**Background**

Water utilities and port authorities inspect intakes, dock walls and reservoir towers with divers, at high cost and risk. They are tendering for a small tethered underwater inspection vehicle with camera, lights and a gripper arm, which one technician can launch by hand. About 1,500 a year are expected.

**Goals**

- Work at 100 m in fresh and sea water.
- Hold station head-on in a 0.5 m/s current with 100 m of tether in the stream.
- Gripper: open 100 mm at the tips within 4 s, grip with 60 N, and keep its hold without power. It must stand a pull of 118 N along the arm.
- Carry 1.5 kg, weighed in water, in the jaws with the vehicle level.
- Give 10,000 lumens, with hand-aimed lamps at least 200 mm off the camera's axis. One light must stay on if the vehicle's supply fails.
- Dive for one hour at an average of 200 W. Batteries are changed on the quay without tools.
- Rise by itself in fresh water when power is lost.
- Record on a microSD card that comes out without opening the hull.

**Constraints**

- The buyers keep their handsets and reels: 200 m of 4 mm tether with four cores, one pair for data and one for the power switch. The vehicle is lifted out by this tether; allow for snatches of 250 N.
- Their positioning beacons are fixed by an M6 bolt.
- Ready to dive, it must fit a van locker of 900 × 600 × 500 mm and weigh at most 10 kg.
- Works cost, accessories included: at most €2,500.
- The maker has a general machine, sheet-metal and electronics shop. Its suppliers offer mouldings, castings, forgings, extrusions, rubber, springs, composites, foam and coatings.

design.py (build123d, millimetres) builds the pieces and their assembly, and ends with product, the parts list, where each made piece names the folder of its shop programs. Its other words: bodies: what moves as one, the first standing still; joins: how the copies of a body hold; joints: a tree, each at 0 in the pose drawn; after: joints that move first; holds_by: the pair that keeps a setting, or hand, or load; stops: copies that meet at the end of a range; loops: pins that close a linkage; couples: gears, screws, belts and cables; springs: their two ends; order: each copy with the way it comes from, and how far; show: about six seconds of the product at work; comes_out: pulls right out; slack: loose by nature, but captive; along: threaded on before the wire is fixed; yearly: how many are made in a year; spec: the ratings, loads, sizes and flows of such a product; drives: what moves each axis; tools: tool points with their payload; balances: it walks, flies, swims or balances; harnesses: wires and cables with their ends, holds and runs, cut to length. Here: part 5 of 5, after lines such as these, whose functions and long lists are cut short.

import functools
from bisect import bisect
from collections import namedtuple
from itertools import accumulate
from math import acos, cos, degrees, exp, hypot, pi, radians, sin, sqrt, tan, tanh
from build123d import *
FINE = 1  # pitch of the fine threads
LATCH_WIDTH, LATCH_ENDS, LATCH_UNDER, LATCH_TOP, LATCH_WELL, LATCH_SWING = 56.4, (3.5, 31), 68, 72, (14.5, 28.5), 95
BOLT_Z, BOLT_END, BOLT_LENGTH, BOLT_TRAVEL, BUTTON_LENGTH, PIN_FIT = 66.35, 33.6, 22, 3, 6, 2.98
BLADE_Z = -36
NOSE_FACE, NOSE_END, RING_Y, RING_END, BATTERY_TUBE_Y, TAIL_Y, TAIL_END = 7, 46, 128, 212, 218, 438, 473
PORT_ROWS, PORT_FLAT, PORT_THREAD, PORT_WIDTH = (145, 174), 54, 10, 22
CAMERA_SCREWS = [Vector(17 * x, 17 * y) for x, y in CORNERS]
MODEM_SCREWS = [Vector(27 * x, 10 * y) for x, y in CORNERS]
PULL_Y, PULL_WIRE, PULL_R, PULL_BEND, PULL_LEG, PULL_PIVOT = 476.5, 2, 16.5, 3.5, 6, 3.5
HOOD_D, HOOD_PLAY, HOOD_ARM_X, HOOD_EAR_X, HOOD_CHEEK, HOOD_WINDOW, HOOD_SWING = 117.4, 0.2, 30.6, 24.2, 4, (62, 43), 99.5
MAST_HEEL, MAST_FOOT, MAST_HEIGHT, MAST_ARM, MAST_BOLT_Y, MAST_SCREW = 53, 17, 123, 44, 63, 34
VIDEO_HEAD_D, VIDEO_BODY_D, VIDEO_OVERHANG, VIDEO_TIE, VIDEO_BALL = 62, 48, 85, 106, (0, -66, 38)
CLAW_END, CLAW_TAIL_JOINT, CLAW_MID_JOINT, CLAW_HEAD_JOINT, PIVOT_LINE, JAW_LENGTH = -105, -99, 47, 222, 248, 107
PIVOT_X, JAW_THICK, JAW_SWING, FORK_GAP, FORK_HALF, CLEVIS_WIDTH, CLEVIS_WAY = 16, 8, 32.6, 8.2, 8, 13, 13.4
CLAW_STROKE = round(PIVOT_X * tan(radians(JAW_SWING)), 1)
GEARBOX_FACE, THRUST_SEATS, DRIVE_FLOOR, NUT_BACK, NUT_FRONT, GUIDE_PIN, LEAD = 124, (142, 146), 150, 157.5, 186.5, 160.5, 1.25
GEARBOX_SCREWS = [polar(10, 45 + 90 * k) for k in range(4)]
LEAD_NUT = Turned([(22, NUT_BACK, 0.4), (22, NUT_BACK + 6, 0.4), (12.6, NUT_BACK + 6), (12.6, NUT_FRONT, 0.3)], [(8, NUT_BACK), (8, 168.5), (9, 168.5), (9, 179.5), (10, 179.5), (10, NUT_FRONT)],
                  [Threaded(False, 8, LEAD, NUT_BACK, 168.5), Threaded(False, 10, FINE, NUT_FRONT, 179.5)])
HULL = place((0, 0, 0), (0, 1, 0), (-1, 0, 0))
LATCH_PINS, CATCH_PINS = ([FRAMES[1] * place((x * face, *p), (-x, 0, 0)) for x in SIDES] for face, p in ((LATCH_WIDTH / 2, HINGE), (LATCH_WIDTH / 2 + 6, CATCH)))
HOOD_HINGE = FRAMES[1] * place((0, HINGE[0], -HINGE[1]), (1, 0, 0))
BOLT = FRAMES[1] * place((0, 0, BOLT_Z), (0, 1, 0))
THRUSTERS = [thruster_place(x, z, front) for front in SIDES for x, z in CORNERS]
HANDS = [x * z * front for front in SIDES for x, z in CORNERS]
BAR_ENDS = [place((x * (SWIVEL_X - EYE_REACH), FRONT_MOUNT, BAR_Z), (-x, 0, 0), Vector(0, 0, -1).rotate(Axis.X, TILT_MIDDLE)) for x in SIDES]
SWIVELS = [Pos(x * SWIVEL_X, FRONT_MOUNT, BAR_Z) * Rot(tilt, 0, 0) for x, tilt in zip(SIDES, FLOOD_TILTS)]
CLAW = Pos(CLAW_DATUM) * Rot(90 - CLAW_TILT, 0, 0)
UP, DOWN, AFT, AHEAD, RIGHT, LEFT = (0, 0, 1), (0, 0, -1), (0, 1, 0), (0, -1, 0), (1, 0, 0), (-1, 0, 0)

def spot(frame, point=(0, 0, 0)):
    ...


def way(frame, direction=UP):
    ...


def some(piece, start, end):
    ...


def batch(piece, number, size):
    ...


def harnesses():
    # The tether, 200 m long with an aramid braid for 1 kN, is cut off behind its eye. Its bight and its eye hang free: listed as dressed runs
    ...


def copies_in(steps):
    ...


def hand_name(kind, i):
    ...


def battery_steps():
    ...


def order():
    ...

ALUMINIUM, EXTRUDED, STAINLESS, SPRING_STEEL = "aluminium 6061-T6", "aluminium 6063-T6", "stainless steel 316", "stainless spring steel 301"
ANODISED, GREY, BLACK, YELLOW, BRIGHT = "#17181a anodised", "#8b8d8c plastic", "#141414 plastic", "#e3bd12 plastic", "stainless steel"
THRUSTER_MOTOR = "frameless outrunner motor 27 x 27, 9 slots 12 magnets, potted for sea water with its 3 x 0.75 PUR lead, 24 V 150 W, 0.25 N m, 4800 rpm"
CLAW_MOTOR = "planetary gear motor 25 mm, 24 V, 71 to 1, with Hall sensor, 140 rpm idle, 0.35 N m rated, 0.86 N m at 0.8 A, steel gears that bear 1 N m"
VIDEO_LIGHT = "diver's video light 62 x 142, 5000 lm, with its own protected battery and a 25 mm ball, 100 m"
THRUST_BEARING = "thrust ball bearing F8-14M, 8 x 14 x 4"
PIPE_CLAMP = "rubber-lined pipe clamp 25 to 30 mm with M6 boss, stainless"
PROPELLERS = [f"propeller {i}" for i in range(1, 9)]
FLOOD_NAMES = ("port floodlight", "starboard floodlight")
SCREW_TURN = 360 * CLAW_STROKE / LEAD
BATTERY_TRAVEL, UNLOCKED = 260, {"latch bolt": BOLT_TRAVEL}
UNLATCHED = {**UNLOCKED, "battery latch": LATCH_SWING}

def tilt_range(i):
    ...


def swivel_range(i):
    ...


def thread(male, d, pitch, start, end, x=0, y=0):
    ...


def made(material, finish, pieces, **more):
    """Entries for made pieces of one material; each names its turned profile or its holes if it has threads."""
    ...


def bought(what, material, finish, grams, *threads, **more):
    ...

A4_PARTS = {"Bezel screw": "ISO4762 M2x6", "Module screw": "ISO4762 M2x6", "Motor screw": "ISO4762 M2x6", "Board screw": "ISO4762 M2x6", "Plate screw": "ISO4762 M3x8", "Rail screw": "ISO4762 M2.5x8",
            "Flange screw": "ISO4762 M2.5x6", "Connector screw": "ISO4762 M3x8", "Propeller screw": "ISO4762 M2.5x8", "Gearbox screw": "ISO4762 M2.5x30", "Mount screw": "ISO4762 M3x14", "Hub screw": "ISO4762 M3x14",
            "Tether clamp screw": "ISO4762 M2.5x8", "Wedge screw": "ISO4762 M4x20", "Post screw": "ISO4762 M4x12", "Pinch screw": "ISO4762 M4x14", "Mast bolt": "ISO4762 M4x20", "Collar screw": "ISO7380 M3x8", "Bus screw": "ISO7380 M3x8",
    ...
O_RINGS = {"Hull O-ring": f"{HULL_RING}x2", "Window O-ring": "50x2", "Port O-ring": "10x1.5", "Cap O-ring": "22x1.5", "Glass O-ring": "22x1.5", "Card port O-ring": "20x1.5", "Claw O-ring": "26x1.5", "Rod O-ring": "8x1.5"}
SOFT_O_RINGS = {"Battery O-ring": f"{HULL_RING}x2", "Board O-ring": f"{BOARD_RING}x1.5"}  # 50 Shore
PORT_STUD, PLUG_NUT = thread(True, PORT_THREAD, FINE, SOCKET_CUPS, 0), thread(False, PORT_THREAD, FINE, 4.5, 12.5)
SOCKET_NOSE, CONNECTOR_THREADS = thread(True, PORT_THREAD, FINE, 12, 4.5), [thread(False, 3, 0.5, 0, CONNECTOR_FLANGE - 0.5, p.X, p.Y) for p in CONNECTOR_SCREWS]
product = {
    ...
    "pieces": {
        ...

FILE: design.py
        **made("phosphor bronze", "bronze", [("Lead nut", LEAD_NUT)]),
        **made("copper", "copper", [("End strip",), ("Link strip",)]),
        **made("PC-ABS", GREY, [("Front frame",), ("Rear frame",), ("Float outer shell",), ("Float inner shell",)]),
        **made("PC-ABS", BLACK, [("Duct A",), ("Duct B",), ("Rail collar",), ("Battery latch",), ("Latch button",), ("Battery hood",)]),
        **made("PC-ABS V0", BLACK, [("Cell carrier",)]),
        **made("PBT-GF30", YELLOW, [("Propeller A",), ("Propeller B",)]),
        **made("HDPE", BLACK, [("Beacon post",)]),
        **made("foam", "#ee3510 plastic", [("Lamp float",)]),  # rigid closed-cell buoyancy foam with a hard skin
        **made("foam", "white plastic", [("Float core",), ("Bar core",)]),  # the same rigid foam
        **made("rubber EPDM", "black rubber", [("Float pad",), ("Window gasket",), ("Lamp gasket",)]),
        **made("silicone", "grey plastic", [("Thermal pad",), ("Battery thermal pad",)]),  # a filled grade of 3 W/m K
        **made("FR4", "green plastic", [("Drive board",), ("Control board",), ("Battery board",), ("Claw board",)]),
        **made("FR4", "white plastic", [("LED board",)]),
        **{name: {"bought": size, "material": STAINLESS, "finish": BRIGHT} for name, size in A4_PARTS.items()},
        **{name: {"bought": "ORING " + size, "material": "rubber NBR"} for name, size in O_RINGS.items()},
        **{name: {"bought": "ORING " + size, "material": "silicone"} for name, size in SOFT_O_RINGS.items()},
        "Camera window": bought("toughened glass disc 50 x 5", "glass", "clear", 24),
        "Lamp glass": bought("toughened glass disc 22 x 3", "glass", "clear", 2.8),
        "Socket": bought("underwater bulkhead connector M10 x 1, 4 poles, keyed, with wire tails, 60 V 10 A, 300 m", "aluminium, anodised", ANODISED, 5, PORT_STUD, SOCKET_NOSE),
        "Tether socket": bought("underwater flange connector, 4 poles, keyed, with wire tails, 60 V, 300 m", "aluminium, anodised", ANODISED, 8, SOCKET_NOSE),
        "Accessory socket": bought("underwater flange connector, 4 poles, keyed along its flange and otherwise than the tether's, with wire tails, 60 V, 300 m", "aluminium, anodised", ANODISED, 8, SOCKET_NOSE),
        "Claw socket": bought("underwater flange connector, short flange, 4 poles, keyed along its flange, with wire tails, 60 V, 300 m", "aluminium, anodised", ANODISED, 6, SOCKET_NOSE),
        "Plug": bought("underwater cable plug, 4 poles, keyed, 60 V 10 A, potted on the cable", "polyurethane", BLACK, 6, PLUG_NUT),
        "Angled plug": bought("underwater cable plug, angled, 4 poles, keyed, 60 V 10 A, potted on the cable", "polyurethane", BLACK, 7, PLUG_NUT),
        "Tether plug": bought("underwater tether plug with strain grip, 4 poles, keyed, 60 V", "aluminium, anodised", ANODISED, 22, PLUG_NUT),
        "Depth sensor": bought("depth and temperature sensor, 30 bar, I2C, 3.3 V, M10 x 1", STAINLESS, BRIGHT, 10, PORT_STUD),
        "Relief valve": bought("pressure relief valve M10 x 1 for battery housings, opens at 0.7 bar inside, 300 m", "aluminium, anodised", ANODISED, 6, thread(True, PORT_THREAD, FINE, -6, -1.2)),
        "Card reader": bought("microSD reader module, round 16 mm, USB, 3.3 V", "ABS", BLACK, 4),
        "Battery socket": bought("blind-mate flange socket, 2 poles of 60 V 40 A and 3 signal contacts, sealed, with wire tails", "PA6-GF30", BLACK, 14, *CONNECTOR_THREADS),
        "Battery plug": bought("blind-mate flange plug, 2 poles of 60 V 40 A and 3 signal contacts, sealed, with solder tails", "brass contacts in PA6-GF30", BLACK, 16, *CONNECTOR_THREADS),
        "Thermistor": bought("surface thermistor, NTC 10k, with leads and JST GH plug", "epoxy", BLACK, 0.2),
        "Spacer": bought("aluminium round spacer M3 x 30, plain, outside 6", "aluminium", "aluminium", 1.6),
        "Short spacer": bought("round spacer M3 x 20, bore 3.2, outside 6, nylon", "PA6", "white plastic", 0.5),
        "Long spacer": bought("round spacer M3 x 45, bore 3.2, outside 6, nylon", "PA6", "white plastic", 1),
        "Breather patch": bought("self-adhesive waterproof vent membrane on a polyester ring, 10 mm", "PET", "white plastic", 0.1),
        "Thrust shim": bought("shim ring 4 x 8 x 0.5, A4, DIN 988", STAINLESS, BRIGHT, 0.15),
        "Disc spring": bought("disc spring DIN 2093 A, 12.5 x 6.2 x 0.7, stainless, 610 N", SPRING_STEEL, BRIGHT, 0.5),
        "Tilt pin": bought("slotted spring pin ISO 8752 5 x 10, heavy duty, stainless", SPRING_STEEL, BRIGHT, 0.9),
        "Swivel pin": bought("slotted spring pin ISO 8752 3 x 10, heavy duty, stainless", SPRING_STEEL, BRIGHT, 0.3),
        "Camera": bought("4K camera module, 1/2.3 inch, f/1.8, with encoder, 5 V 3 W", "FR4", BLACK, 55, *(thread(False, 2, 0.4, 0, 6, p.X, p.Y) for p in CAMERA_SCREWS)),
        "Tether modem": bought("two-wire power-line Ethernet module, 5 V 2 W", "FR4", "green plastic", 24, *(thread(False, 2, 0.4, 0, 6, p.X, p.Y) for p in MODEM_SCREWS)),
        "Cell": bought("lithium-ion cell 21700, 3.6 V 4.6 Ah, 15 A, sleeved, with insulating ring", "nickel-plated steel", "blue plastic", 68),
        "Cable clip": bought("nylon P-clip 4.8 mm, 10 wide, M3, black", "PA6", BLACK, 0.6),
        "Motor bush": bought("flanged plain bush 4 x 5.5 x 4, flange 9.5, plastic", "plastic", "white plastic", 0.1),
        "Rod bush": bought("plain bush 8 x 10 x 15, plastic", "plastic", "white plastic", 0.6),
        "Stator": bought(THRUSTER_MOTOR, "copper and laminations in epoxy", BLACK, 30),
        "Magnet ring": bought(THRUSTER_MOTOR, "magnets in an epoxy-coated stainless ring", BLACK, 23),
        "Bar tube": bought("carbon fibre tube 32 x 30 x 186", "carbon fibre", "#232325 plastic", 28),
        "Tilt screw": bought("shoulder screw 6 x 10, M5, ISO 7379, A4", STAINLESS, BRIGHT, 6, thread(True, 5, 0.8, -10, -19.5)),
        "Jaw screw": bought("shoulder screw 4 x 12, M3, A4", STAINLESS, BRIGHT, 2, thread(True, 3, 0.5, -12, -16)),
        # The video light is screwed and tied to the mast; its ball hangs unused.
        "Video light": bought(VIDEO_LIGHT, "aluminium, anodised", ANODISED, 520,
                              {"male": False, "d": 5, "pitch": 0.8, "from": [0, -VIDEO_BODY_D / 2, VIDEO_OVERHANG + MAST_SCREW], "to": [0, 8 - VIDEO_BODY_D / 2, VIDEO_OVERHANG + MAST_SCREW]}),

        "Video reflector": bought(VIDEO_LIGHT, "aluminium", "aluminium", 15),
        "Video emitters": bought(VIDEO_LIGHT, "ceramic", "#eee45a plastic", 1),
        "Video glass": bought(VIDEO_LIGHT, "glass", "clear", 15),
        "Video glass ring": bought(VIDEO_LIGHT, "plastic", "#1c7d68 plastic", 0.6),
        "Lamp tie": bought("cable tie 4.8 x 300, nylon, 220 N", "PA6", BLACK, 2, flexible=True),
        "Mast tie": bought("cable tie 4.8 x 200, nylon, 220 N", "PA6", BLACK, 1.2, flexible=True),
        "Lead tie": bought("cable tie 2.5 x 100, nylon, 80 N", "PA6", BLACK, 0.15, flexible=True),
        "Pipe clamp": bought(PIPE_CLAMP, STAINLESS, BRIGHT, 45, {"male": False, "d": 6, "pitch": 1, "from": [25, 0, 0], "to": [19, 0, 0]}),
        "Clamp lining": bought(PIPE_CLAMP, "rubber EPDM", "black rubber", 13),
        "Claw motor": bought(CLAW_MOTOR, "steel and zinc", "steel", 98, *(thread(False, 2.5, 0.45, 0, -5, p.X, p.Y) for p in GEARBOX_SCREWS)),
        "Claw motor shaft": bought(CLAW_MOTOR, "steel C45", "steel", 2),
        "Thrust bearing seat": bought(THRUST_BEARING, "bearing steel 100Cr6", "steel", 1),
        "Thrust bearing race": bought(THRUST_BEARING, "bearing steel 100Cr6", "steel", 1.5),
    },
    "bodies": {
        "vehicle": [],
        **{name: [hand_name("Propeller", i), *(f"{piece}-{i}" for piece in ("Magnet ring", "Rotor bell", "Motor shaft", "Thrust shim", "Shaft clip")), *batch("Propeller screw", i, 2)] for i, name in enumerate(PROPELLERS, 1)},
        "claw screw": ["Claw motor shaft-1", "Lead screw-1", "Set screw-1", "Bearing nut-1", *some("Thrust bearing race", 1, 2)],
        "claw rod": ["Lead nut-1", *some("Guide pin", 1, 2), "Push rod-1", "Clevis-1", "Clevis screw-1", "Jaw screw-3"],
        "battery": copies_in(battery_steps()),
        "pull ring": ["Pull ring-1"],
        "battery hood": ["Battery hood-1", "Hood pin-1"],
        "battery latch": ["Battery latch-1", *some("Latch pin", 1, 2), *some("Catch pin", 1, 2), "Latch spring-1"],
        "latch bolt": ["Latch bolt-1", "Latch button-1"],
        "port jaw": ["Jaw-1"],
        "starboard jaw": ["Forked jaw-1"],
        **{name + " eye": [f"Swivel eye-{i}", f"Tilt screw-{i}", f"Swivel pin-{i}"] for i, name in enumerate(FLOOD_NAMES, 1)},
        **{name: [*(f"{piece}-{i}" for piece in ("Floodlight body", "Lamp post", "Lamp knob", "Swivel washer")), *(f"{piece}-{i + 2}" for piece in ("LED board", "Reflector", "Lamp bezel", "Lamp glass", "Lamp gasket", "Glass O-ring", "Cap O-ring", "Board O-ring")),
                  *(f"{piece}-{i + 14}" for piece in ("Socket", "Port O-ring", "Plug"))] for i, name in enumerate(FLOOD_NAMES, 1)},
    },
    "joins": [
        *(join for i in range(1, 9) for join in ([f"Stator-{i}", f"Motor base-{i}", "glue"], [f"Magnet ring-{i}", f"Rotor bell-{i}", "glue"], [f"Motor shaft-{i}", f"Rotor bell-{i}", "press"],
                                                 *([bush, f"Motor base-{i}", "press"] for bush in batch("Motor bush", i, 2)))),  # the bushes are sold oversize and drawn as fitted
        *([f"Lead tie-{i}", hand_name("Duct", i), "tie"] for i in range(1, 9)),
        *([f"Lamp post-{i}", f"Floodlight body-{i}", "press"] for i in (1, 2)),
        *([f"LED board-{i}", body, "glue"] for i, body in enumerate([*some("Headlamp body", 1, 2), *some("Floodlight body", 1, 2)], 1)),  # thermal adhesive
        *([cell, f"Cell carrier-{2 * k - 1}", "glue"] for k in (1, 2) for cell in batch("Cell", k, 9)),
        *([f"{'End' if j // 3 == end else 'Link'} strip-{k + 1}", f"Cell-{9 * (k // 2) + j + 1}", "weld"] for k, end in enumerate((0, 2, 2, 0)) for j in range(9)),
        ["Thermistor-1", "Cell-3", "glue"], ["Thermistor-2", "Cell-18", "glue"], ["Battery plug-1", "Drive board-1", "solder"], ["Rod bush-1", "Claw head-1", "press"],
        *([f"Float {half} shell-{i}", f"Side rod-{i}", "clamp"] for i in range(1, 5) for half in ("outer", "inner")),
        *([f"Float core-{i + 4 * k}", f"Float {half} shell-{i}", "glue"] for i in range(1, 5) for k, half in enumerate(("outer", "inner"))),
        *([plug, f"Side rod-{i}", "glue"] for i in range(1, 5) for plug in batch("Rod plug", i, 2)),
        *([f"Bar tube-{i}", other, "glue"] for i in (1, 2) for other in ("Bar hub-1", f"Bar plug-{i}", f"Bar core-{i}")),
        *([f"Float pad-{i}", f"Lamp float-{i}", "glue"] for i in range(1, 5)),
        *(["Lamp tie-1", other, "tie"] for other in ("Mast-1", *some("Lamp float", 1, 3))), ["Mast tie-1", "Mast-1", "tie"], ["Mast tie-1", "Lamp float-4", "tie"],
        *([f"{stop}-{i}", f"{seat}-{i}", "press"] for i in (1, 2) for stop, seat in (("Tilt pin", "Bar plug"), ("Swivel pin", "Swivel eye"))),  # spring pins, drawn as fitted
        *([guide, "Lead nut-1", "press"] for guide in some("Guide pin", 1, 2)),
        *([f"{piece}-{i}", "Battery latch-1", "press"] for piece in ("Latch pin", "Catch pin") for i in (1, 2)), ["Latch bolt-1", "Latch button-1", "press"], ["Hood pin-1", "Battery hood-1", "press"],
        ["Key pin-1", "Port ring-1", "press"], ["Breather patch-1", "Port ring-1", "glue"], ["Card reader-1", "Card port-1", "glue"], ["Clamp lining-1", "Beacon post-1", "clamp"], ["Claw clamp-1", "Claw rear tube-1", "clamp"],
    ],
    "joints": [
        *({"name": name, "type": "hinge", "on": "vehicle", "moves": name, "at": spot(t, (0, 0, BLADE_Z)), "axis": way(t)} for name, t in zip(PROPELLERS, THRUSTERS)),
        {"name": "claw screw", "type": "hinge", "on": "vehicle", "moves": "claw screw", "at": spot(CLAW, (0, 0, DRIVE_FLOOR)), "axis": way(CLAW, DOWN), "range": [0, SCREW_TURN]},
        {"name": "claw rod", "type": "slide", "on": "vehicle", "moves": "claw rod", "at": spot(CLAW, (0, 0, CLAW_HEAD_JOINT)), "axis": way(CLAW), "range": [0, CLAW_STROKE]},
        *({"name": name, "type": "hinge", "on": "vehicle", "moves": name, "at": spot(CLAW, (x * PIVOT_X, 0, PIVOT_LINE)), "axis": way(CLAW, (0, x, 0)), "range": [0, JAW_SWING]} for name, x in (("port jaw", 1), ("starboard jaw", -1))),
        *({"name": name + " tilt", "type": "hinge", "on": "vehicle", "moves": name + " eye", "at": spot(BAR_ENDS[i - 1]), "axis": [1, 0, 0], "range": tilt_range(i), "holds_by": [f"Swivel eye-{i}", f"Bar plug-{i}"]} for i, name in enumerate(FLOOD_NAMES, 1)),
        *({"name": name + " swivel", "type": "hinge", "on": name + " eye", "moves": name, "at": spot(SWIVELS[i - 1]), "axis": way(SWIVELS[i - 1]), "range": swivel_range(i), "holds_by": [f"Swivel washer-{i}", f"Swivel eye-{i}"]} for i, name in enumerate(FLOOD_NAMES, 1)),
        {"name": "latch bolt", "type": "slide", "on": "battery latch", "moves": "latch bolt", "at": spot(BOLT, (0, 0, LATCH_WELL[1])), "axis": way(BOLT, DOWN), "range": [0, BOLT_TRAVEL]},
        {"name": "battery latch", "type": "hinge", "on": "vehicle", "moves": "battery latch", "at": spot(LATCH_PINS[0]), "axis": [-1, 0, 0], "range": [0, LATCH_SWING], "holds_by": "hand", "after": UNLOCKED},
        {"name": "battery hood", "type": "hinge", "on": "vehicle", "moves": "battery hood", "at": spot(HOOD_HINGE), "axis": [-1, 0, 0], "range": [0, HOOD_SWING], "holds_by": ["Catch pin-1", "Battery hood-1"], "after": UNLATCHED},
        {"name": "battery", "type": "slide", "on": "vehicle", "moves": "battery", "at": spot(HULL, (0, 0, RING_END)), "axis": way(HULL), "range": [0, BATTERY_TRAVEL], "comes_out": True, "after": {**UNLATCHED, "battery hood": HOOD_SWING}},
        {"name": "pull ring", "type": "hinge", "on": "battery", "moves": "pull ring", "at": spot(HULL, (0, 0, PULL_Y)), "axis": [1, 0, 0], "slack": True},
    ],
    "springs": [{"copy": "Latch spring-1", "from": ["battery latch", spot(BOLT, (0, 0, LATCH_WELL[0]))], "to": ["latch bolt", spot(BOLT, (0, 0, LATCH_WELL[1] - BUTTON_LENGTH))]}],
    "couples": [{"follows": "claw rod", "drive": "claw screw", "ratio": LEAD / 360, "between": ["Lead nut-1", "Lead screw-1"]}],
    "loops": [{"between": [jaw, "claw rod"], "type": "slot", "at": spot(CLAW, (0, 0, PIVOT_LINE)), "axis": way(CLAW, AFT), "along": [1, 0, 0]} for jaw in ("port jaw", "starboard jaw")],
    "stops": [{"joint": "claw rod", "at": 0, "between": ["Jaw-1", "Forked jaw-1"]}, {"joint": "claw rod", "at": CLAW_STROKE, "between": ["Push rod-1", "Claw head-1"]},
              {"joint": "battery", "at": 0, "between": ["Battery lid-1", "Port ring-1"]},
              *({"joint": "battery latch", "at": end, "between": ["Battery latch-1", "Rear frame-1"]} for end in (0, LATCH_SWING)),
              *({"joint": "latch bolt", "at": end, "between": ["Latch button-1", "Battery latch-1"]} for end in (0, BOLT_TRAVEL)),
              {"joint": "battery hood", "at": 0, "between": ["Battery hood-1", "Battery tail-1"]}, {"joint": "battery hood", "at": HOOD_SWING, "between": ["Battery hood-1", "Rear frame-1"]},
              *({"joint": name + " tilt", "at": end, "between": [f"Swivel eye-{i}", f"Tilt pin-{i}"]} for i, name in enumerate(FLOOD_NAMES, 1) for end in tilt_range(i)),
              *({"joint": name + " swivel", "at": end, "between": [f"Lamp post-{i}", f"Swivel pin-{i}"]} for i, name in enumerate(FLOOD_NAMES, 1) for end in swivel_range(i))],
    "drives": [*({"joint": name, "by": [f"Stator-{i}", f"Magnet ring-{i}"], "rated": 0.25, "peak": 0.3, "speed": 4800 * 6} for i, name in enumerate(PROPELLERS, 1)),
               {"joint": "claw screw", "by": ["Claw motor-1", "Claw motor shaft-1"], "rated": 0.35, "peak": 0.86, "speed": 126 * 6}],
    "tools": [{"on": "Claw head-1", "at": spot(CLAW, (0, 0, PIVOT_LINE + 50)), "payload_kg": 1.5}],
    "spec": {
        "grams": 7750,
        "volts": 21.6, "watts": 600, "ip": 68,
        "loads": [{"on": "Claw head-1", "newtons": 118, "way": way(CLAW), "at": spot(CLAW, (0, 0, PIVOT_LINE))}],
        "work": [{"drive": "claw screw", "by": "motor", "out": "claw rod", "travel": CLAW_STROKE, "newtons": 803, "rated": 860}],  # 60 N at the tips, with the motor at its current limit
    },
    "harnesses": harnesses(),
    "order": order(),
    "show": [
        {"light": True, "move": {FLOOD_NAMES[0] + " swivel": -25, FLOOD_NAMES[1] + " swivel": 25, FLOOD_NAMES[0] + " tilt": 10, FLOOD_NAMES[1] + " tilt": 10}, "seconds": 1},
        {"move": {"claw screw": SCREW_TURN, **{name: 900 * hand for name, hand in zip(PROPELLERS, HANDS)}}, "seconds": 3.9, "steady": True},
        {"move": {"claw screw": 0, **{name: 1800 * hand for name, hand in zip(PROPELLERS, HANDS)}}, "seconds": 3.9, "steady": True},
    ],
}
